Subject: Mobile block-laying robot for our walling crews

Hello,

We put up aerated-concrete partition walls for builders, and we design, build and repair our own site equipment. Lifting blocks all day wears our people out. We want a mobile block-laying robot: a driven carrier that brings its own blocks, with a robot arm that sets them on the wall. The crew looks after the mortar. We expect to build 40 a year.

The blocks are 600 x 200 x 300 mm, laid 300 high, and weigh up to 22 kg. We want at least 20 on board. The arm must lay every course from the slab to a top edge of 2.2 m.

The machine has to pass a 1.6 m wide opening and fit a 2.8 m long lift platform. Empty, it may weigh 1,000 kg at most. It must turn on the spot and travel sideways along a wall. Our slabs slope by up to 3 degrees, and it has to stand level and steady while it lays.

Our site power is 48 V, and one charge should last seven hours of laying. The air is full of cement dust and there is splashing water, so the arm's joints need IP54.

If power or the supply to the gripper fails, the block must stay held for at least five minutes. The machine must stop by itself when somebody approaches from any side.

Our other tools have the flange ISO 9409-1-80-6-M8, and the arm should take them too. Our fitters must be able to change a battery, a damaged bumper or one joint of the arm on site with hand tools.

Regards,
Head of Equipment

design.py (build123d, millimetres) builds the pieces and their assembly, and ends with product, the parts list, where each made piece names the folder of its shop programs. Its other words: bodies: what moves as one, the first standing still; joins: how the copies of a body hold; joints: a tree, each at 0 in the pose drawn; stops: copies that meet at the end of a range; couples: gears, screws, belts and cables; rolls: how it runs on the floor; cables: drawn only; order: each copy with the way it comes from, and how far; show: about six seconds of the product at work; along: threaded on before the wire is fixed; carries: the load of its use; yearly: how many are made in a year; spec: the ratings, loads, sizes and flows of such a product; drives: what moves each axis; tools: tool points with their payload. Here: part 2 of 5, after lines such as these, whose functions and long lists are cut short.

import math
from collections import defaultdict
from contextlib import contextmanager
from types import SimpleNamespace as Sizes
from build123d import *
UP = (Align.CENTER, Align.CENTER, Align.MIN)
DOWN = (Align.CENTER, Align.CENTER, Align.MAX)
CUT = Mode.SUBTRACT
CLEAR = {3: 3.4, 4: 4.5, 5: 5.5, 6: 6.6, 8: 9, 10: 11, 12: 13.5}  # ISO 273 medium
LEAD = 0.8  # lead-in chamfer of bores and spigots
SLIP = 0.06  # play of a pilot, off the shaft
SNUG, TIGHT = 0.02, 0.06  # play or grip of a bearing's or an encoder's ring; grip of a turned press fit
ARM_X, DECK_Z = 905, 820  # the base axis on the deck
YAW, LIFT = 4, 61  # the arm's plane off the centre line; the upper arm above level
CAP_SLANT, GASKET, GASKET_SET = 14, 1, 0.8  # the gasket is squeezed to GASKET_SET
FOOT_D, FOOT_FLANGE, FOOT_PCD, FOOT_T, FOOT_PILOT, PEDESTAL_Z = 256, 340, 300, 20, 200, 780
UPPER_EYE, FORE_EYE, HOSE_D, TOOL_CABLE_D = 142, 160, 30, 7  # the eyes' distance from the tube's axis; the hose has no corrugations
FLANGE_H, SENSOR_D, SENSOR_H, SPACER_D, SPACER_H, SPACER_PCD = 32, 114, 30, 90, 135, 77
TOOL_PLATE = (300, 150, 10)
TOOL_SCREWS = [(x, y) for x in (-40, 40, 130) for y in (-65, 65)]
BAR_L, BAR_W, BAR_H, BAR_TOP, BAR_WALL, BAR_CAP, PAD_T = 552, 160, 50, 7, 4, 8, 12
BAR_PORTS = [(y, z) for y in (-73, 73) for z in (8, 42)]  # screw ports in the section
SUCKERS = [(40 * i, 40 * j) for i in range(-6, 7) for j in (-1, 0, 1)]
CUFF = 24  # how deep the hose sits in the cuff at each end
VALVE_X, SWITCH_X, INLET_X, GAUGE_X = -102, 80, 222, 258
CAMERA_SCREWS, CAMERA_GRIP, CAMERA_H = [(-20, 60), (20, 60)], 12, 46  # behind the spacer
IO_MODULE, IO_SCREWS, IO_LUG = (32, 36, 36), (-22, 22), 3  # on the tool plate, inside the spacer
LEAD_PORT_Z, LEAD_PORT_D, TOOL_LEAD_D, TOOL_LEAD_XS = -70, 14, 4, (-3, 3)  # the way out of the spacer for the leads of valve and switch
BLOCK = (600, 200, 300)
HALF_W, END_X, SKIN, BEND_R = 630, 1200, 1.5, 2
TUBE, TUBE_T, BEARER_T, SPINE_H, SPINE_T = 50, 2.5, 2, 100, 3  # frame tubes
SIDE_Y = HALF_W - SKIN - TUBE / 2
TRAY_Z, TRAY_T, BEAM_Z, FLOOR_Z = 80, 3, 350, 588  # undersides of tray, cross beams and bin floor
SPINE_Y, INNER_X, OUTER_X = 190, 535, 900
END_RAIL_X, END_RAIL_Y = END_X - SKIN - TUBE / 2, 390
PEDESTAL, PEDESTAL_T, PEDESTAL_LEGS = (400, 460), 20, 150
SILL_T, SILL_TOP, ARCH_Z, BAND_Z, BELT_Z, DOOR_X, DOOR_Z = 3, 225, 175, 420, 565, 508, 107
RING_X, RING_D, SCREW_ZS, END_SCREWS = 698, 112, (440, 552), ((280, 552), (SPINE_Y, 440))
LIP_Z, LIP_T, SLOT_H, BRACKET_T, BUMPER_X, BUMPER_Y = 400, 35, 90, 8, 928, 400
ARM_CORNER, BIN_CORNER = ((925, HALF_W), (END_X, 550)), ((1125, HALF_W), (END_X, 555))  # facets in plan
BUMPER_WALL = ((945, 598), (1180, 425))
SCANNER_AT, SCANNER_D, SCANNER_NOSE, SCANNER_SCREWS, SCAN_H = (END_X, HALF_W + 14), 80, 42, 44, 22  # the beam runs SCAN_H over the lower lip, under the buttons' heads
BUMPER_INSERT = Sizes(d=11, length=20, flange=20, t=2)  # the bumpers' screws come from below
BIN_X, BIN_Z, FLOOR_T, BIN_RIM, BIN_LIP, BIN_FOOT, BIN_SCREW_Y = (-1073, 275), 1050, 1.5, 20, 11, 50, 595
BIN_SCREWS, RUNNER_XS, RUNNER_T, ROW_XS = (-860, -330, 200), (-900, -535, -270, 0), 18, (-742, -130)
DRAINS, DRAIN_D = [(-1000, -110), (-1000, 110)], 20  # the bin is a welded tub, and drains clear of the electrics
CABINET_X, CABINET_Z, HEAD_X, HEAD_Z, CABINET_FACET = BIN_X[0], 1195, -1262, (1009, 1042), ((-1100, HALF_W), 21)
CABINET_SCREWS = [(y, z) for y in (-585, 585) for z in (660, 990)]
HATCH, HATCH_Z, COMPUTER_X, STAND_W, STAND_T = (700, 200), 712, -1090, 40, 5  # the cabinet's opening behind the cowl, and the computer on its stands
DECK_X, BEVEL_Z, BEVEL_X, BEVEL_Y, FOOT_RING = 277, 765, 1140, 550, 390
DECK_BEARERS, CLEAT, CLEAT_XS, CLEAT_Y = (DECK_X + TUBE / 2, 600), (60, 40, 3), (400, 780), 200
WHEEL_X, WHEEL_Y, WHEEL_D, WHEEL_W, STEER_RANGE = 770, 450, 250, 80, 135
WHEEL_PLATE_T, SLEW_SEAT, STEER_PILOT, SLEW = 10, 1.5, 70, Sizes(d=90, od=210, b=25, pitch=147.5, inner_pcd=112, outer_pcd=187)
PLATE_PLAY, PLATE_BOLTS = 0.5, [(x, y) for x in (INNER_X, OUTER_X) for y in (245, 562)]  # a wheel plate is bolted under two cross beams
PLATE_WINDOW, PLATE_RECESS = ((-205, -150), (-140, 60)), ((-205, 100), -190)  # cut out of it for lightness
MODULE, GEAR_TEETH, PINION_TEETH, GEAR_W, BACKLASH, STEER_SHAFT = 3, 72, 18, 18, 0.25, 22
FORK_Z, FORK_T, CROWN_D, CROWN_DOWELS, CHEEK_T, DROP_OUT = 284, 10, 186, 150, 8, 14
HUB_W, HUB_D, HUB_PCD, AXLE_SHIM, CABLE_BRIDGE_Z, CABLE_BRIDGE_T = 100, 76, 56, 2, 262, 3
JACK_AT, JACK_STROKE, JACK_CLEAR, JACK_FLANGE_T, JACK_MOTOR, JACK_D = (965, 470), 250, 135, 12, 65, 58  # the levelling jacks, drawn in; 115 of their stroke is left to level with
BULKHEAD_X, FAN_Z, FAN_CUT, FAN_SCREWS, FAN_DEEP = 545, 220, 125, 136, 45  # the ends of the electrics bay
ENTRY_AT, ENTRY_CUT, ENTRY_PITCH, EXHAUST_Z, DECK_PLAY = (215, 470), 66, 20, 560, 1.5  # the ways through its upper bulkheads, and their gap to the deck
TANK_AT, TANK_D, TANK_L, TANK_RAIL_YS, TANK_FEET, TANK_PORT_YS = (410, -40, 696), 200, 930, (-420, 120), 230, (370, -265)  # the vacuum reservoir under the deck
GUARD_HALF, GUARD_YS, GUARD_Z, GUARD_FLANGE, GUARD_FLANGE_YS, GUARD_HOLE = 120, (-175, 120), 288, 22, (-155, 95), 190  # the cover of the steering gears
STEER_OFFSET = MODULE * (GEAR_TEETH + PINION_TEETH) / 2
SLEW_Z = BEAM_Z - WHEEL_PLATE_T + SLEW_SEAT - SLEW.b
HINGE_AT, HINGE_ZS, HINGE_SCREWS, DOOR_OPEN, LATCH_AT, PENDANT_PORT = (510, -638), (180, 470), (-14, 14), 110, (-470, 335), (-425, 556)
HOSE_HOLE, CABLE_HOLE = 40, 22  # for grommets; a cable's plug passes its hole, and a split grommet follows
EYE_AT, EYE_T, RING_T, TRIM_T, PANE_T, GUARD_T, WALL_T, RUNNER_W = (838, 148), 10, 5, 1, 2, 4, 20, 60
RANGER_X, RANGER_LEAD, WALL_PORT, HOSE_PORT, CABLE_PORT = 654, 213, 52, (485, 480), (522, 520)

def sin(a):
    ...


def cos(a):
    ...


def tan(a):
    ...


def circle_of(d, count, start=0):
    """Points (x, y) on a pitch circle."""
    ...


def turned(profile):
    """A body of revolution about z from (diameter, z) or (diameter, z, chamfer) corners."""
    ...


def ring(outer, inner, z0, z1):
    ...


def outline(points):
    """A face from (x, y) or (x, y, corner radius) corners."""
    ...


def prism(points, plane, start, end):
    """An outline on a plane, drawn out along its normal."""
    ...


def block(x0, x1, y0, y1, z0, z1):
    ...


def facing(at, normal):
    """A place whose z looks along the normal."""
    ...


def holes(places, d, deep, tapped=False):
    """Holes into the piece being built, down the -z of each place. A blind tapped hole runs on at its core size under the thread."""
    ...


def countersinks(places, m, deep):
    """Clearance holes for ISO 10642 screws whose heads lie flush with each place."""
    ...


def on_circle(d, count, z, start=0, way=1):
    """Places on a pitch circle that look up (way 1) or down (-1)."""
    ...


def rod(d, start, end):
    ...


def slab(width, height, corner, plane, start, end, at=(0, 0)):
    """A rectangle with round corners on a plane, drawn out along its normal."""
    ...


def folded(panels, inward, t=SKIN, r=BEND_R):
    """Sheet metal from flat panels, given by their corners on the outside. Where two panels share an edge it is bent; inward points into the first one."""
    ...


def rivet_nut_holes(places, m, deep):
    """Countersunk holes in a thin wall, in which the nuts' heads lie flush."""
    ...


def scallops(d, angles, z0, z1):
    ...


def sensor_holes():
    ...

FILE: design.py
def make_force_sensor():
    """Its lower face is ISO 9409-1-50-4-M6."""
    with BuildPart() as sensor:
        add(turned([(20, 4), (49.95, 4, 0.5), (49.95, 0), (SENSOR_D, 0, 1), (SENSOR_D, -20), (SENSOR_D - 4, -20), (SENSOR_D - 4, -22), (SENSOR_D, -22), (SENSOR_D, -SENSOR_H, 1),
                    (31.5, -SENSOR_H, 0.5), (31.5, 6.2 - SENSOR_H), (20, 6.2 - SENSOR_H)]))
        holes(on_circle(80, 6, 0, 30), CLEAR[8], SENSOR_H)
        holes(on_circle(80, 6, -SENSOR_H, 30, -1), 14, 10)
        add(scallops(SENSOR_D, range(0, 360, 20), -18, -3), mode=CUT)
        holes(sensor_holes(), 6, 10)
        holes(on_circle(80, 1, 0), 8.1, 9)
        holes(on_circle(50, 1, -SENSOR_H, 0, -1), 6, 6)
    return sensor.part


LEAD_PORT = Plane((0, SPACER_D / 2, LEAD_PORT_Z), x_dir=(1, 0, 0), z_dir=(0, 1, 0)).location


def make_tool_spacer():
    with BuildPart() as spacer:
        add(turned([(20, 4), (31.5 - SLIP, 4, 0.5), (31.5 - SLIP, 0), (SPACER_D, 0, 1), (SPACER_D, -SPACER_H, 1), (64, -SPACER_H), (64, -12), (20, -12)]))
        holes(on_circle(50, 4, 0, 45), CLEAR[6], 12)
        holes(on_circle(50, 1, 0), 6.1, 12)
        holes(on_circle(SPACER_PCD, 4, -SPACER_H, 45, -1), 6, 16, tapped=True)
        holes([LEAD_PORT], LEAD_PORT_D, 16)
    return spacer.part


def make_lead_seal():
    """A split rubber plug round both leads."""
    with BuildPart() as seal:
        add(turned([(0, -12), (LEAD_PORT_D, -12, 0.5), (LEAD_PORT_D, 0), (LEAD_PORT_D + 4, 0), (LEAD_PORT_D + 4, 2, 0.5), (0, 2)]))
        holes([Pos(x, 0, 2) for x in TOOL_LEAD_XS], TOOL_LEAD_D, 14)
    return seal.part


def make_tool_io_module():
    """It switches the release valve and reads the vacuum switch; its sockets are on top."""
    length, width, height = IO_MODULE
    with BuildPart() as case:
        add(slab(2 * IO_SCREWS[1] + 10, 12, 4, Plane.XY, 0, IO_LUG))
        add(slab(length, width, 3, Plane.XY, 0, height))
        holes([Pos(x, 0, IO_LUG) for x in IO_SCREWS], CLEAR[4], IO_LUG)
    return case.part


def make_tool_plate():
    length, width, t = TOOL_PLATE
    with BuildPart() as plate:
        add(slab(length, width, 10, Plane.XY, 0, t, (-8, 0)))
        countersinks(on_circle(SPACER_PCD, 4, 0, 45, -1), 6, t)
        countersinks([Pos(x, y, t) for x, y in TOOL_SCREWS], 6, t)
        holes([Pos(x, 0, t) for x in (VALVE_X, SWITCH_X)], 17, t)
        holes([Pos(x, y, t) for x, y in CAMERA_SCREWS] + [Pos(x, 0, t) for x in IO_SCREWS], 4, t)
    return plate.part


def bar_section():
    """Outline and chamber of the bar, across y and z; the chamber's corners leave metal round every screw, so that none lets air in."""
    w, c = BAR_W / 2, BAR_W / 2 - BAR_WALL
    flank = [(w - 2, 0), (w, 2), (w, 22), (w - 1.5, 23.5), (w - 1.5, 26.5), (w, 28), (w, BAR_H - 4), (w - 4, BAR_H)]
    chamber = [(c - 9, BAR_WALL), (c - 9, 13), (c, 17), (c, 27), (c - 18, 31), (c - 18, BAR_H - BAR_TOP)]
    return [half + [(-y, z) for y, z in reversed(half)] for half in (flank, chamber)]


def make_vacuum_bar():
    outer, chamber = bar_section()
    with BuildPart() as bar:
        add(prism(outer, Plane.YZ, -BAR_L / 2, BAR_L / 2))
        add(prism(chamber, Plane.YZ, -BAR_L / 2, BAR_L / 2), mode=CUT)
        holes([facing((x, y, 0), (0, 0, -1)) for x, y in SUCKERS], 2.5, BAR_WALL)  # restrictors, so that an open hole can't spoil the vacuum
        holes([Pos(x, y, BAR_H) for x, y in TOOL_SCREWS], 6, 12, tapped=True)
        for x, d in ((VALVE_X, 16), (SWITCH_X, 16), (INLET_X, 24), (GAUGE_X, 10)):
            holes([Pos(x, 0, BAR_H)], d, BAR_TOP)
        holes([facing((end * BAR_L / 2, y, z), (end, 0, 0)) for end in (-1, 1) for y, z in BAR_PORTS], 5, 14, tapped=True)
    return bar.part


def insert_section():
    """It parts the chamber into a channel over the suction holes and one under the ports"""
    half = [(60, 12), (60, BAR_WALL), (66.5, BAR_WALL), (66.5, 15)]
    return half + [(-y, z) for y, z in reversed(half)]


def make_bar_insert():
    with BuildPart() as insert:
        add(prism(insert_section(), Plane.YZ, 0.3 - BAR_L / 2, BAR_L / 2 - 0.3))
        holes([Pos(x, 0, 15) for x in (-200, 0, INLET_X)], 25, 3)
    return insert.part


def bar_end(t):
    with BuildPart() as end:
        add(slab(BAR_W, BAR_H, 4, Plane.XY, 0, t, (0, BAR_H / 2)))
        holes([Pos(y, z, t) for y, z in BAR_PORTS], CLEAR[5], t)
    return end.part


def make_bar_end_cap():
    return bar_end(BAR_CAP)


def make_bar_gasket():
    return bar_end(GASKET)


def make_suction_pad():
    with BuildPart() as pad:
        add(slab(BAR_L, BAR_W - 4, 5, Plane.XY, -PAD_T, 0))
        holes([Pos(x, y) for x, y in SUCKERS], 32, PAD_T)
    return pad.part


def port_unit(d, height):
    """A round unit with an M16 stem that passes the tool plate."""
    with BuildPart() as unit:
        add(turned([(8, -17), (16, -17, 0.8), (16, 0), (d - 8, 0), (d - 8, 14), (d, 14), (d, height, 4), (14, height), (14, height + 12), (0, height + 12), (0, 5), (8, 5)]))
    return unit.part


def make_release_valve():
    return port_unit(108, 112)


def make_vacuum_switch():
    return port_unit(64, 104)


def make_hose_elbow():
    """Its cuff for the hose looks along -y."""
    with BuildPart() as elbow:
        add(turned([(0, -8), (24, -8, 0.8), (24, 0), (38, 0), (38, 16), (32, 16), (32, 40), (42, 44), (42, 84, 8), (0, 84)]))
        add(rod(37, (0, 0, 62), (0, -50, 62)))
        add([rod(18, (0, 0, -8), (0, 0, 70)), rod(22, (0, 0, 62), (0, -50, 62)), rod(HOSE_D + 0.4, (0, CUFF - 50, 62), (0, -50, 62))], mode=CUT)
    return elbow.part


def make_vacuum_gauge():
    return turned([(0, -7), (10, -7, 0.5), (10, 0), (14, 0), (14, 12), (28, 12), (28, 28, 2), (0, 28)])


def make_camera():
    """It stands on the tool plate within the block's width, and looks down past the bar at the stack or the course"""
    low, high = Vector(0, 74, 12), Vector(0, 98, 30)
    with BuildPart() as camera:
        add(prism([(52, 0), (low.Y, 0), (low.Y, low.Z), (high.Y, high.Z), (86, CAMERA_H), (52, CAMERA_H)], Plane.YZ, -30, 30))
        holes([facing((low + high) / 2 + Vector(x, 0, 0), (high - low).cross(Vector(1, 0, 0))) for x in (-18, 18)], 14, 1)
        holes([Pos(x, y, CAMERA_GRIP) for x, y in CAMERA_SCREWS], CLEAR[4], CAMERA_GRIP)
        holes([Pos(x, y, CAMERA_H) for x, y in CAMERA_SCREWS], 8, CAMERA_H - CAMERA_GRIP)
    return camera.part


def make_block():
    with BuildPart() as part:
        Box(*BLOCK, align=UP)
        chamfer(part.edges(), 3)
    return part.part


# ================================================================ carrier: welded frame
RAIL_Z = FLOOR_Z - TUBE / 2
SPINE_Z = BEAM_Z - SPINE_H / 2
TRAY_TOP = TRAY_Z + TRAY_T
# Frame tubes as (length, height, wall), sawn along x
TUBES = {
    "Spine": (2 * (END_X - SKIN), SPINE_H, SPINE_T), "Cross beam": (2 * SIDE_Y + TUBE, TUBE, TUBE_T), "Side rail": (2 * OUTER_X + TUBE, TUBE, TUBE_T),
    "Floor bearer": (2 * SIDE_Y - TUBE, TUBE, BEARER_T), "Tray runner": (2 * INNER_X - TUBE, TUBE, TUBE_T), "End rail": (2 * END_RAIL_Y, TUBE, TUBE_T),
    "Side post": (FLOOR_Z - BEAM_Z - 2 * TUBE, TUBE, TUBE_T), "End post": (FLOOR_Z - BEAM_Z - TUBE, TUBE, TUBE_T), "Tray hanger": (BEAM_Z - TRAY_TOP, TUBE, TUBE_T),
    "Sill hanger": (BEAM_Z - ARCH_Z, TUBE, TUBE_T), "Pedestal leg": (PEDESTAL_Z - PEDESTAL_T - BEAM_Z, SPINE_H, SPINE_T),
    "Deck bearer": (2 * BEVEL_Y - 20, TUBE, BEARER_T), "Tank rail": (OUTER_X - BIN_X[1], TUBE, BEARER_T)}
TANK_RAIL_X = (OUTER_X + BIN_X[1] - TUBE) / 2


def frame_tube(name, side=(), top=(), through=()):
    """A box tube about the x axis, with holes for M5 rivet nuts in its -y wall at side (x, z) and its top at (x, y), and cable ways through it."""
    length, height, wall = TUBES[name]
    with BuildPart() as tube:
        with BuildSketch(Plane.YZ):
            RectangleRounded(TUBE, height, 2 * wall)
            RectangleRounded(TUBE - 2 * wall, height - 2 * wall, wall, mode=CUT)
        extrude(amount=length / 2, both=True)
        if side or top:
            rivet_nut_holes([facing((x, -TUBE / 2, z), (0, -1, 0)) for x, z in side] + [Pos(x, y, height / 2) for x, y in top], 5, wall)
        if through:
            holes([facing((x, -TUBE / 2, z), (0, -1, 0)) for x, z in through], CABLE_HOLE, TUBE)
    return tube.part


def make_spine():
    return frame_tube("Spine")


def make_cross_beam():
    """Rivet nuts in its underside take the wheel plates."""
    with BuildPart() as beam:
        add(frame_tube("Cross beam"))
        rivet_nut_holes([facing((way * y, 0, -TUBE / 2), (0, 0, -1)) for x, y in PLATE_BOLTS if x == INNER_X for way in (-1, 1)], 8, TUBE_T)
    return beam.part


def make_side_rail():
    """Alike on both sides, so each rivet nut's hole has its twin at -x."""
    both = lambda xs: [way * x for x in xs for way in (-1, 1)]
    return frame_tube("Side rail", [(x, SCREW_ZS[1] - RAIL_Z) for x in both((INNER_X, OUTER_X))], [(x, SIDE_Y - BIN_SCREW_Y) for x in both(BIN_SCREWS)],
                      [(PENDANT_PORT[0], PENDANT_PORT[1] - RAIL_Z)])


def make_floor_bearer():
    return frame_tube("Floor bearer")


def make_tray_runner():
    return frame_tube("Tray runner")


def make_end_rail():
    y, z = END_SCREWS[0]
    return frame_tube("End rail", [(y, z - RAIL_Z), (-y, z - RAIL_Z)])


def make_side_post():
    middle = (BEAM_Z + FLOOR_Z) / 2
    return frame_tube("Side post", [(SCREW_ZS[0] - middle, 0)], [(HINGE_ZS[1] + dz - middle, 0) for dz in HINGE_SCREWS])


def make_end_post():
    return frame_tube("End post", [(END_SCREWS[1][1] - (BEAM_Z + FLOOR_Z - TUBE) / 2, 0)])


def make_tray_hanger():
    return frame_tube("Tray hanger", top=[(HINGE_ZS[0] + dz - (TRAY_TOP + BEAM_Z) / 2, 0) for dz in HINGE_SCREWS])


def make_sill_hanger():
    return frame_tube("Sill hanger")


def make_pedestal_leg():
    return frame_tube("Pedestal leg")


def make_deck_bearer():
    return frame_tube("Deck bearer")


def make_tank_rail():
    return frame_tube("Tank rail", top=[(TANK_AT[0] + way * TANK_FEET / 2 - TANK_RAIL_X, 0) for way in (-1, 1)])


def fan_screws(z, way=1):
    return [facing((i * FAN_SCREWS / 2, j * FAN_SCREWS / 2, z), (0, 0, way)) for i in (-1, 1) for j in (-1, 1)]


def make_bulkhead():
    """Shuts the electrics bay off from the wheels; flat in x and y about its fan, and notched for the spines and the wheel plates."""
    wide, top, notch = SIDE_Y - TUBE / 2, BEAM_Z - FAN_Z, TUBE / 2 + 0.5
    half = [(wide, TRAY_TOP + TUBE - FAN_Z), (wide, top - WHEEL_PLATE_T - 0.5), (SPINE_Y + notch, top - WHEEL_PLATE_T - 0.5), (SPINE_Y + notch, top - SPINE_H - 0.5),
            (SPINE_Y - notch, top - SPINE_H - 0.5), (SPINE_Y - notch, top)]
    with BuildPart() as wall:
        add(prism(half + [(-x, y) for x, y in reversed(half)], Plane.XY, 0, SKIN))
        add(slab(FAN_CUT, FAN_CUT, 3, Plane.XY, 0, SKIN), mode=CUT)
        holes(fan_screws(SKIN), CLEAR[5], SKIN)
    return wall.part


def entry_holes():
    return [(i * ENTRY_PITCH, j * ENTRY_PITCH) for j in (-1, 0, 1) for i in (-1, 0, 1)]


def upper_bulkhead(half):
    """Carries a bulkhead on from its cross beam upward; flat in x and y, which are the carrier's y and z."""
    with BuildPart() as wall:
        add(prism(half + [(-y, z) for y, z in reversed(half)], Plane.XY, 0, SKIN))
        add([slab(ENTRY_CUT, ENTRY_CUT, 3, Plane.XY, 0, SKIN, (way * ENTRY_AT[0], ENTRY_AT[1])) for way in (-1, 1)], mode=CUT)
    return wall.part


def make_bin_end_bulkhead():
    """Up to the floor bearer."""
    return upper_bulkhead([(SIDE_Y - TUBE / 2, BEAM_Z + TUBE), (SIDE_Y - TUBE / 2, FLOOR_Z - TUBE)])


def make_arm_end_bulkhead():
    """Up to the deck; the tank rails pass it, and so does the blower's exhaust."""
    wide, side, top = SIDE_Y - TUBE / 2, HALF_W - SKIN - DECK_PLAY, DECK_Z - SKIN - DECK_PLAY
    with BuildPart() as wall:
        add(upper_bulkhead([(wide, BEAM_Z + TUBE), (wide, FLOOR_Z), (side, FLOOR_Z), (side, BEVEL_Z - 2), (BEVEL_Y - 0.5, top)]))
        add([slab(TUBE + 0.6, TUBE + 0.6, 2 * BEARER_T, Plane.XY, 0, SKIN, (y, RAIL_Z)) for y in TANK_RAIL_YS], mode=CUT)
        holes([Pos(BLOWER_AT[1] + EXHAUST_Y, EXHAUST_Z, SKIN)], HOSE_HOLE, SKIN)
    return wall.part


def make_cable_entry():
    """A split rubber plate for a wall that lies under z = 0; a way that takes no cable keeps its membrane, which isn't drawn"""
    with BuildPart() as plate:
        add([slab(ENTRY_CUT + grow, ENTRY_CUT + grow, 3 + grow / 2, Plane.XY, z0, z1) for grow, z0, z1 in ((10, 0, 4), (0, -SKIN, 0), (2, -SKIN - 2, -SKIN))])
        holes([Pos(x, y, 4) for x, y in entry_holes()], 8, SKIN + 6)
    return plate.part


def make_deck_cleat():
    """Welded inside the deck's skirt, it stands on a rail."""
    with BuildPart() as cleat:
        Box(*CLEAT, align=UP)
    return cleat.part


def make_pedestal_plate():
    with BuildPart() as plate:
        add(slab(*PEDESTAL, 20, Plane.XY, -PEDESTAL_T, 0))
        holes([Pos()], FOOT_PILOT, PEDESTAL_T)
        holes(on_circle(FOOT_PCD, 8, 0, 22.5 + 90 + YAW), 12, PEDESTAL_T)
        holes(on_circle(FOOT_PCD, 1, 0, 90 + YAW), 10, PEDESTAL_T)
        holes(on_circle(FOOT_RING - 22, 4, 0, 45), 6, PEDESTAL_T)
    return plate.part


def steer_motor_holes(z):
    return [Pos(x, y - STEER_OFFSET, z) for x, y in circle_of(100, 4, 45)]


def guard_screws(z, way=1):
    return [facing((side * (GUARD_HALF + GUARD_FLANGE / 2 + 1), y, z), (0, 0, way)) for side in (-1, 1) for y in (-140, 80)]


def wheel_plate_blank(pilot=STEER_PILOT):
    """About the steering axis, +x outboard along the carrier and -y toward the spine; turned over for the other hand."""
    top, x0, x1 = WHEEL_PLATE_T / 2, INNER_X - TUBE / 2 - WHEEL_X, OUTER_X + TUBE / 2 - WHEEL_X
    y0, y1 = SPINE_Y + TUBE / 2 + PLATE_PLAY - WHEEL_Y, SIDE_Y - TUBE / 2 - PLATE_PLAY - WHEEL_Y
    ((left, right), recess), (xs, ys) = PLATE_RECESS, PLATE_WINDOW
    with BuildPart() as plate:
        add(prism([(x0, y0), (left, y0), (left, recess, 20), (right, recess, 20), (right, y0), (x1, y0), (x1, y1), (x0, y1)], Plane.XY, -top, top))
        add(slab(xs[1] - xs[0], ys[1] - ys[0], 20, Plane.XY, -top, top, (sum(xs) / 2, sum(ys) / 2)), mode=CUT)
        holes([Pos(x - WHEEL_X, y - WHEEL_Y, top) for x, y in PLATE_BOLTS], CLEAR[8], WHEEL_PLATE_T)
        holes([Pos(0, 0, top)], SLEW.pitch + 6, WHEEL_PLATE_T)
        holes(on_circle(SLEW.outer_pcd, 6, top), 8, WHEEL_PLATE_T)
        holes([Pos(0, -STEER_OFFSET, top)], pilot, WHEEL_PLATE_T)
        holes(steer_motor_holes(top), 6, WHEEL_PLATE_T)
        holes(guard_screws(top), 5, WHEEL_PLATE_T)
    return plate.part


def wheel_plate(under):
    """The slewing ring's seat, on the side under, and the steering motor's pilot are milled in one set-up on the loose plate, which no weld then warps."""
    seat = SLEW.od + SLIP
    with BuildPart() as plate:
        add(wheel_plate_blank())
        with Locations(facing((0, 0, under * WHEEL_PLATE_T / 2), (0, 0, under))):
            add(turned([(0, 0), (seat + 1, 0), (seat, -0.5), (seat, -SLEW_SEAT), (0, -SLEW_SEAT)]), mode=CUT)
    return plate.part


def make_wheel_plate():
    return wheel_plate(-1)


def make_mirrored_wheel_plate():
    return wheel_plate(1)


def wall_bolts():
    a, b = Vector(BUMPER_WALL[0]), Vector(BUMPER_WALL[1])
    return [tuple(a + (b - a) * share)[:2] for share in (0.15, 0.85)]


def scanner_bolts():
    return [(SCANNER_AT[0] + x, SCANNER_AT[1] + y) for x, y in circle_of(SCANNER_SCREWS, 2, 135)]


def jack_screws(z):
    return [facing((x, y, z), (0, 0, -1)) for x in (-22, 22) for y in (-50, 50)]


def make_bumper_bracket():
    """It carries a bumper, and a jack close beside its weld to the cross beam."""
    with BuildPart() as plate:
        add(prism([(OUTER_X + TUBE / 2, SPINE_Y + TUBE / 2), (END_X - 6, SPINE_Y + TUBE / 2), (END_X - 6, 547), (OUTER_X + TUBE / 2, HALF_W - 6)], Plane.XY, -BRACKET_T / 2, BRACKET_T / 2))
        add(prism([(970, 255, 15), (1150, 255, 15), (1150, 385, 15), (970, 385, 15)], Plane.XY, -BRACKET_T, BRACKET_T), mode=CUT)
        holes([Pos(x, y, BRACKET_T / 2) for x, y in wall_bolts()], CLEAR[8], BRACKET_T)
        holes([Pos(*JACK_AT) * p for p in jack_screws(-BRACKET_T / 2)], 8, BRACKET_T)
        holes([Pos(*JACK_AT, BRACKET_T / 2)], JACK_D + 2, BRACKET_T)  # the jack's tube rises through it
    return plate.part


# Bought units on the tray: case (x, y, z), where each copy stands, and its screws; batteries, blower, switch, fuses, brake release and socket lie just behind the doors
UNITS = {
    "Contactor": ((60, 60, 90), [(-170, 0), (-50, 0)], 5),
    "Precharge relay": ((60, 60, 60), [(70, 0)], 5),
    "Robot controller": ((200, 200, 100), [(-370, -55)], 5),
    "Safety controller": ((200, 80, 100), [(-370, 110)], 5),
    "Converter": ((170, 80, 60), [(-110, 110)], 5),
    "Safety relay": ((120, 80, 100), [(110, 110)], 5),
    "Tilt sensor": ((60, 40, 30), [(-110, -110)], 5),
    "Jack driver": ((150, 80, 60), [(110, -110)], 5),
    "Brake chopper": ((150, 100, 80), [(385, -95)], 5),
    "Pendant box": ((100, 60, 50), [(-385, -265)], 5),
    "Hold pump": ((160, 90, 120), [(385, TANK_PORT_YS[1])], 5),
    "Standby battery": ((170, 90, 125), [(-390, 265)], 5),
    "Wheel driver": ((110, 170, 70), [(385, 60), (385, -400), (-385, -400), (-385, 400)], 5),
    "Blower": ((200, 270, 12), [(381, 400)], 6),
    "Battery": ((460, 320, 230), [(-25, -400), (-25, 400)], 6),
    "Main switch": ((150, 70, 80), [(-385, -535)], 5),
    "Fuse block": ((150, 70, 50), [(-385, 535)], 5),
    "Brake release": ((70, 60, 70), [(295, -535)], 5),
    "Charge socket": ((100, 60, 40), [(434, -535)], 5)}
BLOWER_AT, BLOWER_H, FILTER_Z, EXHAUST_Y, EXHAUST_D, RELIEF_AT = UNITS["Blower"][1][0], 325, 300, -100, 48, (-35, 25)
BLOWER_CUFF = (TANK_AT[0] - BLOWER_AT[0], TANK_PORT_YS[0] - BLOWER_AT[1])  # plumb under one of the reservoir's ports
PUMP_CUFF, PUMP_H = (TANK_AT[0] - UNITS["Hold pump"][1][0][0], 0), 150  # and under the other


def unit_feet(name):
    (length, width, _), _, _ = UNITS[name]
    ys = (-width / 2 + 15, width / 2 - 15) if width > 100 else (0,)
    return [(way * (length / 2 + 11), y) for way in (-1, 1) for y in ys]


PACKER = (30, 320, 25)


def make_battery_packer():
    """Two of them hold a battery above the sill's edge, so that it slides out level."""
    with BuildPart() as packer:
        Box(*PACKER, align=UP)
        holes([Pos(0, dy, PACKER[2]) for dx, dy in unit_feet("Battery") if dx > 0], CLEAR[6], PACKER[2])
    return packer.part


def make_tray():
    with BuildPart() as tray:
        add(block(-INNER_X - TUBE / 2, INNER_X + TUBE / 2, SKIN - HALF_W, HALF_W - SKIN, 0, TRAY_T))
        for name, (_, spots, m) in UNITS.items():
            rivet_nut_holes([Pos(x + dx, y + dy, TRAY_T) for x, y in spots for dx, dy in unit_feet(name)], m, TRAY_T)
    return tray.part


def make_sill():
    """The white edge under the door and over both wheel arches, flat in x and y."""
    half = [(545, TRAY_Z), (600, ARCH_Z), (985, ARCH_Z), (915, SILL_TOP), (DOOR_X + 3, SILL_TOP), (DOOR_X + 3, DOOR_Z - 3)]
    with BuildPart() as sill:
        add(prism(half + [(-x, z) for x, z in reversed(half)], Plane.XY, 0, SILL_T))
        holes([Pos(way * RANGER_X, RANGER_LEAD, SILL_T) for way in (-1, 1)], 12, SILL_T)
    return sill.part


# ================================================================ carrier: wheel units
def gear_outline(teeth):
    """Involute teeth of 20 degrees, one of them on the x axis."""
    pitch = MODULE * teeth / 2
    base, root, tip = pitch * cos(20), pitch - 1.25 * MODULE, pitch + MODULE
    involute = lambda r: math.degrees(math.tan(math.acos(base / r)) - math.acos(base / r))
    half = lambda r: math.degrees((math.pi * MODULE / 2 - BACKLASH) / 2 / pitch) + involute(pitch) - involute(max(r, base))
    start = max(base, root)
    radii = (start, start + 0.4 * (tip - start), tip)
    with BuildSketch(mode=Mode.PRIVATE) as wheel:
        with BuildLine():
            for k in range(teeth):
                at = lambda r, way, n=k: (r * cos(360 * n / teeth + way * half(r)), r * sin(360 * n / teeth + way * half(r)))
                for way in (-1, 1):
                    ThreePointArc(*[at(r, way) for r in radii])
                    if start > root:
                        Line(at(root, way), at(start, way))
                Line(at(tip, -1), at(tip, 1))
                Line(at(root, 1), at(root, -1, k + 1))
        make_face()
    return wheel.face()


def fork_holes(z, way=1):
    return [facing((SLEW.inner_pcd / 2 * cos(a), SLEW.inner_pcd / 2 * sin(a), z), (0, 0, way)) for a in (-30, 0, 30, 150, 180, 210)]


GEAR_H = SLEW_Z - FORK_Z - FORK_T


def steering_gear_blank():
    tip = MODULE * (GEAR_TEETH + 2)
    return turned([(76, 0, 0.5), (tip, 0, 0.5), (tip, GEAR_W, 0.5), (132, GEAR_W), (132, GEAR_H, 0.5), (SLEW.d - SLIP, GEAR_H), (SLEW.d - SLIP, GEAR_H + 4, LEAD), (76, GEAR_H + 4)])


def make_steering_gear():
    with BuildPart() as gear:
        add(steering_gear_blank())
        extrude(gear_outline(GEAR_TEETH), GEAR_H + 4, dir=(0, 0, 1), mode=Mode.INTERSECT)
        holes(fork_holes(GEAR_H), CLEAR[8], GEAR_H)
        holes(on_circle(CROWN_DOWELS, 2, GEAR_W), 8.1, GEAR_W)  # they slip over the crown's dowels
    return gear.part


PINION_H, PINION_W, KEY, KEYWAY = 44, GEAR_W + 2, 6, 2.8


def pinion_blank():
    tip = MODULE * (PINION_TEETH + 2)
    return turned([(STEER_SHAFT, 0, 0.5), (tip, 0, 0.5), (tip, PINION_W, 0.5), (42, PINION_W), (42, PINION_H, 0.5), (STEER_SHAFT, PINION_H, 0.5)])


def make_steering_pinion():
    with BuildPart() as pinion:
        add(pinion_blank())
        extrude(gear_outline(PINION_TEETH), PINION_H, dir=(0, 0, 1), mode=Mode.INTERSECT)
        add(block(0, STEER_SHAFT / 2 + KEYWAY, -KEY / 2, KEY / 2, 0, PINION_H), mode=CUT)  # keyway, DIN 6885
        holes([facing((21, 0, 34), (1, 0, 0))], 6, 9)
    return pinion.part


def make_fork_crown():
    """A disc that shuts the hole in the gear guard; two dowels centre it on the gear and carry the steering torque."""
    with BuildPart() as crown:
        add(ring(CROWN_D, 50, 0, FORK_T))
        holes(fork_holes(FORK_T), CLEAR[8], FORK_T)
        holes(on_circle(CROWN_DOWELS, 2, FORK_T), 8, FORK_T)  # reamed
    return crown.part


def make_fork_cheek():
    """Flat in x and y about the axle; the hub's lead rides up the drop-out."""
    top, way_in = FORK_Z - WHEEL_D / 2, FORK_Z - CABLE_BRIDGE_Z - CABLE_BRIDGE_T
    with BuildPart() as cheek:
        add(prism([(-42, -45, 30), (42, -45, 30), (62, top), (-62, top)], Plane.XY, 0, CHEEK_T))
        holes(on_circle(HUB_PCD, 4, CHEEK_T, 45), CLEAR[8], CHEEK_T)
        with BuildSketch():
            SlotCenterPoint((0, -30), (0, 0), DROP_OUT)
        extrude(amount=CHEEK_T, mode=CUT)
        add(slab(30, 2 * way_in, 5, Plane.XY, 0, CHEEK_T, (0, top)), mode=CUT)  # the lead and its plug pass in here, over the cable bridge
    return cheek.part

def make_cable_bridge():
    """Welded between the cheeks, it keeps the hub's lead off the tyre; a tie passes its two slots."""
    with BuildPart() as bridge:
        Box(60, HUB_W + AXLE_SHIM, CABLE_BRIDGE_T, align=UP)
        add([slab(4, 8, 1.5, Plane.XY, 0, CABLE_BRIDGE_T, (x, 38)) for x in (-8, 8)], mode=CUT)
    return bridge.part


def make_axle_shim():
    """The hub goes into the fork with this much room; the shim is picked from sheets of 1 to 3 to suit the fork as welded."""
    with BuildPart() as shim:
        Cylinder(HUB_D / 2, AXLE_SHIM, align=UP)
        holes(on_circle(HUB_PCD, 4, AXLE_SHIM, 45), CLEAR[8], AXLE_SHIM)
    return shim.part


def make_gear_guard():
    """A tray under gear and pinion, about the steering axis; the fork's crown turns in its hole."""
    (y0, y1), w, top = GUARD_YS, GUARD_HALF, BEAM_Z - WHEEL_PLATE_T - SKIN
    floor = [(-w, y0, GUARD_Z), (w, y0, GUARD_Z), (w, y1, GUARD_Z), (-w, y1, GUARD_Z)]
    strip = lambda xa, za, xb, zb, ya, yb: [(xa, ya, za), (xa, yb, za), (xb, yb, zb), (xb, ya, zb)]
    sides = [panel for x in (-w, w) for panel in (strip(x, GUARD_Z, x, top, y0 + 4, y1 - 4), strip(x, top, x + math.copysign(GUARD_FLANGE, x), top, *GUARD_FLANGE_YS))]
    ends = [[(4 - w, y, GUARD_Z), (w - 4, y, GUARD_Z), (w - 4, y, top), (4 - w, y, top)] for y in GUARD_YS]
    with BuildPart() as guard:
        add(folded([floor, *sides, *ends], (0, 0, 1)))
        holes([Pos(0, 0, GUARD_Z + SKIN)], GUARD_HOLE, SKIN)
        holes(guard_screws(top + SKIN), CLEAR[5] + 1, SKIN)
    return guard.part


def hub_holes(front=0, back=0):
    return on_circle(HUB_PCD, 4, HUB_W / 2 + front, 45) + on_circle(HUB_PCD, 4, -HUB_W / 2 - back, 45, -1)


def make_hub_motor():
    """Stator, planetary gear and brake on a fixed axle along z."""
    w, end = WHEEL_W / 2, HUB_W / 2
    with BuildPart() as hub:
        add(turned([(0, -end), (HUB_D, -end, 1), (HUB_D, 8 - w), (170, 8 - w), (170, w - 8), (HUB_D, w - 8), (HUB_D, end, 1), (0, end)]))
        holes(hub_holes(), 8, 14)
    return hub.part


def make_drive_wheel():
    w = WHEEL_W / 2
    return turned([(76.2, -w), (150, -w), (160, 4 - w), (196, 4 - w), (200, -w), (WHEEL_D, -w, 6), (WHEEL_D, w, 6), (200, w), (196, w - 4), (160, w - 4), (150, w), (76.2, w),
                   (76.2, w - 7.9), (170.2, w - 7.9), (170.2, 7.9 - w), (76.2, 7.9 - w)])


def make_slew_outer_ring():
    d, c = SLEW.pitch + 0.5, SLEW.b / 2
    with BuildPart() as part:
        add(turned([(d, 0), (SLEW.od, 0, 1), (SLEW.od, SLEW.b, 1), (d, SLEW.b), (d, c + 7), (d + 14, c), (d, c - 7)]))
        holes(on_circle(SLEW.outer_pcd, 12, 0, 0, -1), CLEAR[8], SLEW.b)
        holes(on_circle(SLEW.outer_pcd, 12, 0, 0, -1), 14, 8.6)
    return part.part


def make_slew_inner_ring():
    d, c = SLEW.pitch - 0.5, SLEW.b / 2
    with BuildPart() as part:
        add(turned([(SLEW.d, 0, 1), (d, 0), (d, c - 7), (d + 0.9, c - 7), (d + 14.9, c), (d + 0.9, c + 7), (d, c + 7), (d, SLEW.b), (SLEW.d, SLEW.b, 1)]))
        holes(on_circle(SLEW.inner_pcd, 12, SLEW.b), 8, SLEW.b)
    return part.part


def make_steering_motor():
    """A 48 V servo motor with brake and encoder on a planetary gearbox; its flange lies on z = 0."""
    with BuildPart() as case:
        add(turned([(0, -8), (STEER_PILOT - SLIP, -8, LEAD), (STEER_PILOT - SLIP, 0), (80, 0), (80, 72), (0, 72)]))
        add(slab(90, 90, 6, Plane.XY, 0, 10))
        add(slab(60, 60, 8, Plane.XY, 72, 165))
        holes(on_circle(100, 4, 10, 45), CLEAR[6], 10)
        add(turned([(0, -8), (STEER_SHAFT + 0.1, -8), (STEER_SHAFT + 0.1, 10), (34.1, 10), (34.1, 20.1), (0, 20.1)]), mode=CUT)
    return case.part


def make_steering_shaft():
    low = FORK_Z + FORK_T - 1 - BEAM_Z
    with BuildPart() as shaft:
        add(turned([(0, low), (STEER_SHAFT - 0.03, low, 1), (STEER_SHAFT - 0.03, 10.05), (34, 10.05), (34, 20), (0, 20)]))
        add(block(0, STEER_SHAFT / 2 + 2.5, 0.02 - KEY / 2, KEY / 2 - 0.02, low + 3, low + 42))  # its key
    return shaft.part


JACK_L, JACK_PISTON, JACK_TOP = LIP_Z - BRACKET_T - JACK_CLEAR, (33, 82), 90


def make_jack_case():
    """A ball screw jack with its motor beside it; its flange lies under z = 0."""
    low, end = 25 - JACK_L, JACK_PISTON[0] - JACK_STROKE
    with BuildPart() as case:
        add(slab(66, 124, 8, Plane.XY, -JACK_FLANGE_T, 0))
        add(slab(JACK_MOTOR + 60, 60, 25, Plane.XY, -50, -JACK_FLANGE_T, (JACK_MOTOR / 2, 0)))
        add([rod(JACK_D, (0, 0, JACK_TOP), (0, 0, low)), rod(JACK_D, (JACK_MOTOR, 0, -50), (JACK_MOTOR, 0, -220))])
        add(turned([(0, low), (40.1, low), (40.1, end), (50.1, end), (50.1, JACK_PISTON[1]), (0, JACK_PISTON[1])]), mode=CUT)
        holes(jack_screws(-JACK_FLANGE_T), CLEAR[8], JACK_FLANGE_T)
    return case.part


def make_jack_rod():
    low, top = JACK_PISTON
    return turned([(0, -JACK_L), (90, -JACK_L, 2), (90, 8 - JACK_L), (40, 18 - JACK_L), (40, low), (50, low), (50, top), (0, top)])


# ================================================================ carrier: bodywork
def corner_panel(corner, hand):
    """Runs from the door round a corner to the middle of the end, notched for the bumper; drawn at +x, on the side hand."""
    (x0, y0), (x1, y1) = corner
    low, top, seam = SILL_TOP + 2, BELT_Z - 1, DOOR_X + 4
    if corner is ARM_CORNER:
        side, drop = [(seam, low), (x0, low), (x0, top), (seam, top)], 110
        facet = [(0, low), (0.27, low), (0.94, drop), (1, drop), (1, LIP_Z), (0, LIP_Z)]
    else:
        drop = 150
        side = [(seam, low), (1000, low), (x0 - 10, drop), (x0, drop), (x0, LIP_Z), (BUMPER_X - 3, LIP_Z), (BUMPER_X - 3, top), (seam, top)]
        facet = [(0, drop), (1, drop), (1, LIP_Z), (0, LIP_Z)]
    end = [(y1, drop), (1, drop), (1, top), (BUMPER_Y - 3, top), (BUMPER_Y - 3, LIP_Z), (y1, LIP_Z)]
    outward = Vector(y0 - y1, hand * (x1 - x0), 0).normalized()
    with BuildPart() as panel:
        add(folded([[(x, hand * y0, z) for x, z in side], [(x0 + s * (x1 - x0), hand * (y0 + s * (y1 - y0)), z) for s, z in facet], [(x1, hand * y, z) for y, z in end]], (0, -hand, 0)))
        on_side = lambda x, z: facing((x, hand * y0, z), (0, hand, 0))
        holes([on_side(x, z) for x in (INNER_X, OUTER_X) for z in SCREW_ZS], CLEAR[5] + 1, SKIN)
        holes([on_side(RING_X, (BAND_Z + BELT_Z) / 2)], 22.3, SKIN)
        holes([facing((x1, hand * y, z), (1, 0, 0)) for y, z in END_SCREWS], CLEAR[5] + 1, SKIN)
        if corner is ARM_CORNER:  # a vent slit in the facet
            add(slab(180, 4, 1.9, Plane(((x0 + x1) / 2 + 20, hand * (y0 + (y1 - y0) * (0.5 + 20 / (x1 - x0))), 325), x_dir=(x1 - x0, hand * (y1 - y0), 0), z_dir=outward), -SKIN, 0), mode=CUT)
        elif hand > 0:  # the speaker's grille
            grille = [(0, 0)] + [p for k in range(1, 7) for p in circle_of(16 * k, 6 * k)]
            holes([on_side(SPEAKER_AT[0] + x, SPEAKER_AT[1] + z) for x, z in grille], 2.5, SKIN)
    return panel.part


SPEAKER_AT = (703, 335)


def make_arm_end_near_panel():
    return corner_panel(ARM_CORNER, -1)


def make_arm_end_far_panel():
    return corner_panel(ARM_CORNER, 1)


def make_bin_end_near_panel():
    return corner_panel(BIN_CORNER, 1)


def make_bin_end_far_panel():
    return corner_panel(BIN_CORNER, -1)


def make_band():
    """Flat in x and y, and turned over for the other hand."""
    with BuildPart() as band:
        add(block(DOOR_X + 4, BUMPER_X - 4, BAND_Z, BELT_Z - 1, -SKIN / 2, SKIN / 2))
        holes([Pos(x, z, SKIN / 2) for x in (INNER_X, OUTER_X) for z in SCREW_ZS], CLEAR[5], SKIN)
        holes([Pos(RING_X, (BAND_Z + BELT_Z) / 2, SKIN / 2)], 22.3, SKIN)
    return band.part


def make_trim_arc():
    with BuildPart() as arc:
        with BuildSketch():
            Circle(105)
            Circle(78, mode=CUT)
            Rectangle(120, BELT_Z - BAND_Z - 4, align=(Align.MIN, Align.CENTER), mode=Mode.INTERSECT)
        extrude(amount=TRIM_T)
    return arc.part


def make_guard_ring():
    """A dish that shields a button from knocks."""
    return turned([(22.5, 0), (RING_D, 0), (RING_D - 8, 10), (RING_D - 24, 10), (72, 3), (22.5, 3)])


def push_button(head, height):
    """For a panel hole of 22.3; its bezel lies on z = 0 and its contacts behind."""
    return turned([(0, -52), (19, -52), (19, -22), (22, -22), (22, 0), (30, 0), (30, 6), (22, 6), (22, height - 10), (head, height - 10), (head, height, 3), (0, height)])


def make_stop_button():
    return push_button(42, 26)


def make_start_button():
    return push_button(28, 17)


def make_panel_nut():
    with BuildPart() as nut:
        with BuildSketch():
            RegularPolygon(13.5, 6, major_radius=False)
            Circle(11, mode=CUT)
        extrude(amount=5)
    return nut.part


def make_speaker():
    return turned([(100, 0), (116, 0), (116, 4), (104, 4), (60, 26), (60, 40), (0, 40), (0, 20), (40, 20)])


def make_arch_guard():
    """A rubber edge under the facet at the arm end, flat in x and y, with x along the facet."""
    with BuildPart() as guard:
        add(prism([(8, 226), (8, 250), (82, 250), (268, 132), (268, 112), (180, 112)], Plane.XY, -GUARD_T / 2, GUARD_T / 2))
    return guard.part


def make_range_sensor():
    with BuildPart() as sensor:
        add(prism([(-32, 0), (-24, -24, 5), (24, -24, 5), (32, 0)], Plane.XY, 0, 14))
        holes([Pos(x, -11, 14) for x in (-13, 13)], 14, 1)
    return sensor.part


def make_tie_down_eye():
    """A lashing ring under the sill, flat in x and y; behind the sill it runs up the hanger at +x, and is welded to both."""
    sill, hanger = ARCH_Z - EYE_AT[1], OUTER_X - TUBE / 2 - EYE_AT[0]
    with BuildPart() as eye:
        with BuildSketch():
            Circle(25)
            add(outline([(-20, 0), (20, 0), (20, sill, 5), (hanger, sill), (hanger, 150), (20, 150), (-20, SILL_TOP - EYE_AT[1])]))
            Circle(8, mode=CUT)
        extrude(amount=EYE_T / 2, both=True)
    return eye.part


def lip_outline(*nose):
    return [(BUMPER_X, HALF_W + 16, 12), *nose, (END_X + 26, BUMPER_Y, 12), (END_X - 50, BUMPER_Y, 12), (BUMPER_X, HALF_W - 50, 12)]


LIP_EDGE = 10


def bumper_lip(*nose):
    with BuildPart() as lip:
        add(prism(lip_outline(*nose), Plane.XY, -LIP_T / 2, LIP_T / 2))
        fillet(lip.faces().filter_by(Plane.XY).edges(), LIP_EDGE)
        holes([Pos(x, y, LIP_T / 2) for x, y in wall_bolts()], BUMPER_INSERT.d, LIP_T)
    return lip.part


def make_arm_end_lip():
    x, y = ARM_CORNER[1]
    return bumper_lip((x + 38, y + 14, 40))


def make_bin_end_lip():
    (x0, y0), (x1, y1) = BIN_CORNER
    return bumper_lip((x0 + 10, y0 + 16, 60), (x1 + 26, y1 + 22, 60))


def make_upper_scanner_lip():
    """Both outer edges run tangent to a round nose about the scanner."""
    centre, (side, end, *_) = Vector(SCANNER_AT), [Vector(p[:2]) for p in lip_outline()]
    edges = [Axis(p, (centre - p).rotate(Axis.Z, way * math.degrees(math.asin(SCANNER_NOSE / (centre - p).length)))) for p, way in ((side, 1), (end, -1))]
    corner = edges[0].intersect(edges[1])
    return bumper_lip((corner.X, corner.Y, SCANNER_NOSE))


def make_lower_scanner_lip():
    with BuildPart() as lip:
        add(make_upper_scanner_lip())
        holes([Pos(x, y, LIP_T / 2) for x, y in scanner_bolts()], CLEAR[5], LIP_T)
    return lip.part


WALL_L = round(math.dist(*BUMPER_WALL)) - 20


def make_bumper_wall():
    with BuildPart() as wall:
        Box(WALL_L, WALL_T, SLOT_H)
        holes([Pos(way * math.dist(*wall_bolts()) / 2, 0, SLOT_H / 2) for way in (-1, 1)], CLEAR[8], SLOT_H)
        holes([facing((WALL_PORT, WALL_T / 2, 0), (0, 1, 0))], 20, WALL_T)
    return wall.part


def make_bumper_insert():
    i = BUMPER_INSERT
    return turned([(8, -i.length), (i.d + TIGHT, -i.length, 0.5), (i.d + TIGHT, 0), (i.flange, 0), (i.flange, i.t), (8, i.t)])


def scanner_holes():
    return [facing((x - SCANNER_AT[0], y - SCANNER_AT[1], 0), (0, 0, -1)) for x, y in scanner_bolts()]


def make_scanner():
    """A foot, the conical window and the case above it."""
    d = SCANNER_D
    with BuildPart() as scanner:
        add(turned([(0, 0), (d, 0), (d, SCAN_H - 10, 2), (d - 10, SCAN_H - 10), (d - 4, SCAN_H + 12), (d, SCAN_H + 12), (d, 86, 3), (0, 86)]))
        holes(scanner_holes(), 5, 11)
    return scanner.part


def door_window(grow=0):
    top, left, right = BELT_Z - 13 + grow, -463 - grow, 488 + grow
    notch = [(PENDANT_PORT[0] + 35 - grow, top), (PENDANT_PORT[0] + 35 - grow, 530 + grow), (left, 530 + grow)]
    return [(left, 488 - grow), (30, 450 - grow), (right, 436 - grow), (right, top), *notch]


def make_door():
    """Drawn on the near side; its lower and latch edges are turned in."""
    y, left, right, top, port = -HALF_W, -DOOR_X + 1, DOOR_X - 3, BELT_Z - 2, PENDANT_PORT[0]
    face = [(left, DOOR_Z), (right, DOOR_Z), (right, top), (port + 18, top), (port + 18, 541), (port - 18, 541), (port - 18, top), (left, top)]
    flanges = [[(left + 6, y, DOOR_Z), (right - 20, y, DOOR_Z), (right - 20, y + 18, DOOR_Z), (left + 6, y + 18, DOOR_Z)],
               [(left, y, DOOR_Z + 6), (left, y, 530), (left, y + 14, 530), (left, y + 14, DOOR_Z + 6)]]
    with BuildPart() as door:
        add(folded([[(x, y, z) for x, z in face], *flanges], (0, 1, 0)))
        add(prism(door_window(), Plane.XZ, HALF_W - SKIN, HALF_W), mode=CUT)
        add(slab(28.6, 82.6, 3, Plane.XZ, HALF_W - SKIN, HALF_W, LATCH_AT), mode=CUT)
        holes(latch_screws(), CLEAR[4], SKIN)
    return door.part


def latch_screws():
    return [facing((LATCH_AT[0], -HALF_W, LATCH_AT[1] + dz), (0, -1, 0)) for dz in (-52, 52)]


def make_door_window():
    with BuildPart() as pane:
        add(prism(door_window(10), Plane.XY, 0, PANE_T))
    return pane.part


LATCH_DEEP = TUBE + 0.1  # the cam is set along its spindle to the hanger as welded


def make_latch_case():
    """A flush cam latch; z = 0 is the door's inner face, and the cam lies behind it."""
    with BuildPart() as case:
        add(slab(34, 120, 5, Plane.XY, -6, 0))
        add(slab(28, 82, 3, Plane.XY, 0, 4))
        add(rod(20, (0, -22, 0), (0, -22, 0.1 - LATCH_DEEP)))
        add(slab(18, 36, 3, Plane.XY, 2, 4, (0, 16)), mode=CUT)
        holes([Pos(0, -22, 4)], 10.1, 60)
        holes([Pos(0, -22, 4)], 17.1, 3)
        add(Pos(0, -22) * sector(16.2, 0, 120, -2, 1), mode=CUT)  # leaves the cam a quarter turn
        holes([Pos(0, dy, 0) for dy in (-52, 52)], 4, 6)
    return case.part


def make_latch_cam():
    with BuildPart() as cam:
        add(turned([(0, -LATCH_DEEP), (10, -LATCH_DEEP), (10, 1.05), (17, 1.05), (17, 5, 1), (0, 5)]))
        add(slab(68, 20, 8, Plane.XY, -LATCH_DEEP - 4, -LATCH_DEEP, (-24, 0)))
        add(sector(16, 0, 30, -1.9, 1.1))
        Box(2, 10, 10, mode=CUT, align=UP)
    return cam.part


def sector(d, start, end, z0, z1):
    return Rot(0, 0, start) * Pos(0, 0, z0) * Solid.make_cylinder(d / 2, z1 - z0, angle=end - start)


def hinge_screws():
    return [facing((-2, -SIDE_Y - HINGE_AT[1], dz), (-1, 0, 0)) for dz in HINGE_SCREWS]


def make_hinge_fixed_leaf():
    """About the pin, with the post at +x; its stop ends the door's swing."""
    with BuildPart() as leaf:
        add([rod(4, (0, 0, -25), (0, 0, 25)), block(-2, 0, 14, 46, -25, 25)])
        holes(hinge_screws(), CLEAR[5], 2)
        for z0, z1 in ((-25, -12.1), (12.1, 25)):
            add([rod(8, (0, 0, z0), (0, 0, z1)), block(-2, 0, 0, 15, z0, z1), sector(12, 230 + DOOR_OPEN, 260 + DOOR_OPEN, z0, z1)])
        add(sector(12, 230 + DOOR_OPEN, 260 + DOOR_OPEN, -13, 13) - rod(8.4, (0, 0, -13), (0, 0, 13)))
    return leaf.part


def make_hinge_door_leaf():
    back = -HALF_W + SKIN - HINGE_AT[1]
    with BuildPart() as leaf:
        add([rod(8, (0, 0, -12), (0, 0, 12)), sector(12, 200, 230, -12, 12), block(-4.4, -2.4, 0, back + 2, -12, 12), block(-40, -2.4, back, back + 2, -12, 12)])
        add(rod(4.1, (0, 0, -12), (0, 0, 12)), mode=CUT)
    return leaf.part


def bin_screw_places(z):
    return [Pos(x, way * BIN_SCREW_Y, z) for x in BIN_SCREWS for way in (-1, 1)]


def make_bin_floor():
    x0, x1 = BIN_X
    y, top = HALF_W + 2.5, FLOOR_Z + FLOOR_T
    skirts = [[(x0, way * y, top), (x1, way * y, top), (x1, way * y, BELT_Z + 1), (x0, way * y, BELT_Z + 1)] for way in (-1, 1)]
    with BuildPart() as floor:
        add(folded([[(x0, -y, top), (x1, -y, top), (x1, y, top), (x0, y, top)], *skirts], (0, 0, -1), FLOOR_T))
        holes(bin_screw_places(top), CLEAR[5] + 1, FLOOR_T)
        holes([Pos(x, y, top) for x, y in DRAINS], DRAIN_D, FLOOR_T)
    return floor.part


def bin_side(hand):
    (x0, x1), y, low = BIN_X, hand * HALF_W, FLOOR_Z + FLOOR_T
    with BuildPart() as side:
        add(folded([[(x0, y, low), (x1, y, low), (x1, y, BIN_Z), (x0, y, BIN_Z)],
                    *[[(x0, y, z), (x1, y, z), (x1, y - hand * w, z), (x0, y - hand * w, z)] for z, w in ((BIN_Z, BIN_RIM), (low, BIN_FOOT))],
                    [(x, y - hand * BIN_RIM, z) for x, z in ((x0, BIN_Z), (x1, BIN_Z), (x1, BIN_Z - BIN_LIP), (x0, BIN_Z - BIN_LIP))]], (0, -hand, 0)))
        holes(bin_screw_places(low + SKIN), CLEAR[5] + 1, SKIN)
    return side.part


def make_bin_near_side():
    return bin_side(-1)


def make_bin_far_side():
    return bin_side(1)


def bin_end(x, inward, spots=()):
    y, low, top, rim, edge = HALF_W - SKIN, FLOOR_Z + FLOOR_T, BIN_Z, HALF_W - BIN_RIM - 0.5, x + inward * BIN_RIM
    wall = [(HALF_W - BIN_FOOT - 0.1, low), (HALF_W - BIN_FOOT - 0.1, low + 4), (y, low + 4), (y, top - BIN_LIP - 1), (rim, top - BIN_LIP - 1), (rim, top)]
    wall += [(-u, z) for u, z in reversed(wall)]
    with BuildPart() as end:
        add(folded([[(x, u, z) for u, z in wall], [(x, -rim, top), (x, rim, top), (edge, rim, top), (edge, -rim, top)],
                    [(edge, -rim, top), (edge, rim, top), (edge, rim, top - BIN_LIP), (edge, -rim, top - BIN_LIP)]], (inward, 0, 0)))
        if spots:
            holes([facing((x, u, z), (-inward, 0, 0)) for u, z in spots], CLEAR[5] + 1, SKIN)
    return end.part


def make_bin_cabinet_wall():
    return bin_end(BIN_X[0], 1, CABINET_SCREWS)


def make_bin_arm_wall():
    return bin_end(BIN_X[1], -1)


RUNNER_L = 2 * (HALF_W - BIN_FOOT) - 10


def make_floor_runner():
    """The blocks stand on these"""
    with BuildPart() as runner:
        Box(RUNNER_L, RUNNER_W, RUNNER_T, align=UP)
    return runner.part


def cabinet_y(x):
    """Half the cabinet's width, which narrows toward its end."""
    (x0, y0), angle = CABINET_FACET
    return y0 - max(x0 - x, 0) * tan(angle)


def cabinet_profile():
    return [(-END_X, BELT_Z), (-END_X, HEAD_Z[0]), (HEAD_X, HEAD_Z[1]), (HEAD_X, CABINET_Z)]


def cabinet_side(hand):
    x0, top = CABINET_FACET[0][0], CABINET_Z - SKIN
    at = lambda x, z: (x, hand * cabinet_y(x), z)
    facet = [at(x0, BELT_Z), *[at(x, min(z, top)) for x, z in cabinet_profile()], at(x0, top)]
    flange = [(CABINET_X, hand * y, z) for y, z in ((HALF_W, BELT_Z), (HALF_W, top), (HALF_W - 70, top), (HALF_W - 70, BELT_Z))]
    with BuildPart() as side:
        add(folded([[at(CABINET_X, BELT_Z), at(x0, BELT_Z), at(x0, top), at(CABINET_X, top)], facet, flange], (0, -hand, 0)))
        holes([facing((CABINET_X, y, z), (1, 0, 0)) for y, z in CABINET_SCREWS], 6.4, SKIN)  # for clinch nuts
    return side.part


def make_cabinet_near_side():
    return cabinet_side(-1)


def make_cabinet_far_side():
    return cabinet_side(1)


ANTENNA_AT, SCREEN_AT, COWL = (-1183, -430), (-330, 1118), (1040, 590, 830, 28)
COWL_FLANGE, COWL_SCREWS = 24, [(y, z) for y in (-533, 533) for z in (630, 790)]


def make_cabinet_hood():
    """End wall, overhanging head, top and the strip down to the bin's rim, between the two sides."""
    profile, x0 = cabinet_profile(), CABINET_FACET[0][0]
    wide = lambda x: cabinet_y(x) - SKIN / cos(CABINET_FACET[1]) - 0.05
    walls = [[(xa, -wide(xa), za), (xa, wide(xa), za), (xb, wide(xb), zb), (xb, -wide(xb), zb)] for (xa, za), (xb, zb) in zip(profile, profile[1:])]
    half = [(HEAD_X, cabinet_y(HEAD_X)), (x0, HALF_W), (CABINET_X, HALF_W)]
    top = [(x, y, CABINET_Z) for x, y in half] + [(x, -y, CABINET_Z) for x, y in reversed(half)]
    strip = [(CABINET_X, y, z) for y, z in ((71 - HALF_W, CABINET_Z), (HALF_W - 71, CABINET_Z), (HALF_W - 71, BIN_Z - 20), (71 - HALF_W, BIN_Z - 20))]
    with BuildPart() as hood:
        add(folded([top, walls[2], walls[1], walls[0], strip], (0, 0, -1)))
        holes([Pos(*ANTENNA_AT, CABINET_Z)], 22.3, SKIN)
        holes([facing((HEAD_X, *SCREEN_AT), (-1, 0, 0))], 22.3, SKIN)
        add(slab(*HATCH, 10, Plane.YZ, -END_X, SKIN - END_X, (0, HATCH_Z)), mode=CUT)
        holes([facing((-END_X, y, z), (-1, 0, 0)) for y, z in COWL_SCREWS], 6.4, SKIN)  # for clinch nuts
    return hood.part


def make_vent_cowl():
    """Open below for air; it is screwed on, and so is the cabinet's hatch too."""
    width, low, top, deep = COWL
    x, y, back = -END_X - deep, width / 2, -END_X - SKIN
    strip = lambda xa, ya, xb, yb: [(xa, ya, low), (xa, ya, top - 4), (xb, yb, top - 4), (xb, yb, low)]
    sides = [panel for way in (-1, 1) for panel in (strip(x, way * y, back, way * y), strip(back, way * y, back, way * (y + COWL_FLANGE)))]
    roof = [(x, 4 - y, top), (x, y - 4, top), (-END_X, y - 4, top), (-END_X, 4 - y, top)]
    with BuildPart() as cowl:
        add(folded([[(x, -y, low), (x, y, low), (x, y, top), (x, -y, top)], *sides, roof], (1, 0, 0)))
        holes([facing((back, y, z), (-1, 0, 0)) for y, z in COWL_SCREWS], CLEAR[5] + 1, SKIN)
    return cowl.part


def make_antenna():
    with BuildPart() as dome:
        with BuildSketch(Plane.XZ):
            with BuildLine():
                Polyline((0, 72), (0, -16), (11, -16), (11, 0), (52, 0), (68, 14), (72, 30), (70, 32), (74, 34))
                ThreePointArc((74, 34), (42, 62), (0, 72))
            make_face()
        revolve(axis=Axis.Z)
    return dome.part


def make_status_screen():
    """In the cabinet's end"""
    with BuildPart() as screen:
        add(slab(200, 110, 8, Plane.XY, 0, 12))
        add(slab(170, 86, 2, Plane.XY, 11, 12), mode=CUT)
        Cylinder(11, 16, align=DOWN)
    return screen.part


COMPUTER, COMPUTER_LUG, STAND_Y, STAND_SCREWS = (240, 170, 70), 3, 133, (-60, 60)


def computer_screws():
    return [Pos(way * STAND_Y, dz, COMPUTER_LUG) for way in (-1, 1) for dz in STAND_SCREWS]


def make_computer_stand():
    """Welded on the end rail, clear of the wall that the blocks knock"""
    x, foot, top = COMPUTER_X + STAND_T, -END_RAIL_X - 15, HATCH_Z + COMPUTER[1] / 2
    strip = lambda xa, za, xb, zb: [(xa, -STAND_W / 2, za), (xa, STAND_W / 2, za), (xb, STAND_W / 2, zb), (xb, -STAND_W / 2, zb)]
    with BuildPart() as stand:
        add(folded([strip(x, FLOOR_Z, x, top), strip(foot, FLOOR_Z, x, FLOOR_Z)], (-1, 0, 0), STAND_T, STAND_T))
        holes([facing((COMPUTER_X, 0, HATCH_Z + dz), (-1, 0, 0)) for dz in STAND_SCREWS], 5, STAND_T)
    return stand.part


def make_computer():
    """A fanless box computer on a plate with lugs"""
    length, width, height = COMPUTER
    with BuildPart() as case:
        add(slab(2 * STAND_Y + 20, width, 6, Plane.XY, 0, COMPUTER_LUG))
        add(slab(length, width, 6, Plane.XY, 0, height))
        with Locations((0, 0, height)), GridLocations(20, 0, 11, 1):
            Box(10, width, 10, align=DOWN, mode=CUT)
        holes(computer_screws(), CLEAR[5] + 1, COMPUTER_LUG)
    return case.part


SKIRT_Z = BEVEL_Z - 1.25  # the skirts' top edge, on which the bevels' inner faces start


def deck_skirt(hand):
    """Side, facet and half of the end, up to the bevel."""
    plan = [(DECK_X, HALF_W), *ARM_CORNER, (END_X, 0)]
    with BuildPart() as skirt:
        add(folded([[(xa, hand * ya, BELT_Z), (xb, hand * yb, BELT_Z), (xb, hand * yb, SKIRT_Z), (xa, hand * ya, SKIRT_Z)] for (xa, ya), (xb, yb) in zip(plan, plan[1:])], (0, -hand, 0)))
    return skirt.part


def make_deck_near_skirt():
    return deck_skirt(-1)


def make_deck_far_skirt():
    return deck_skirt(1)
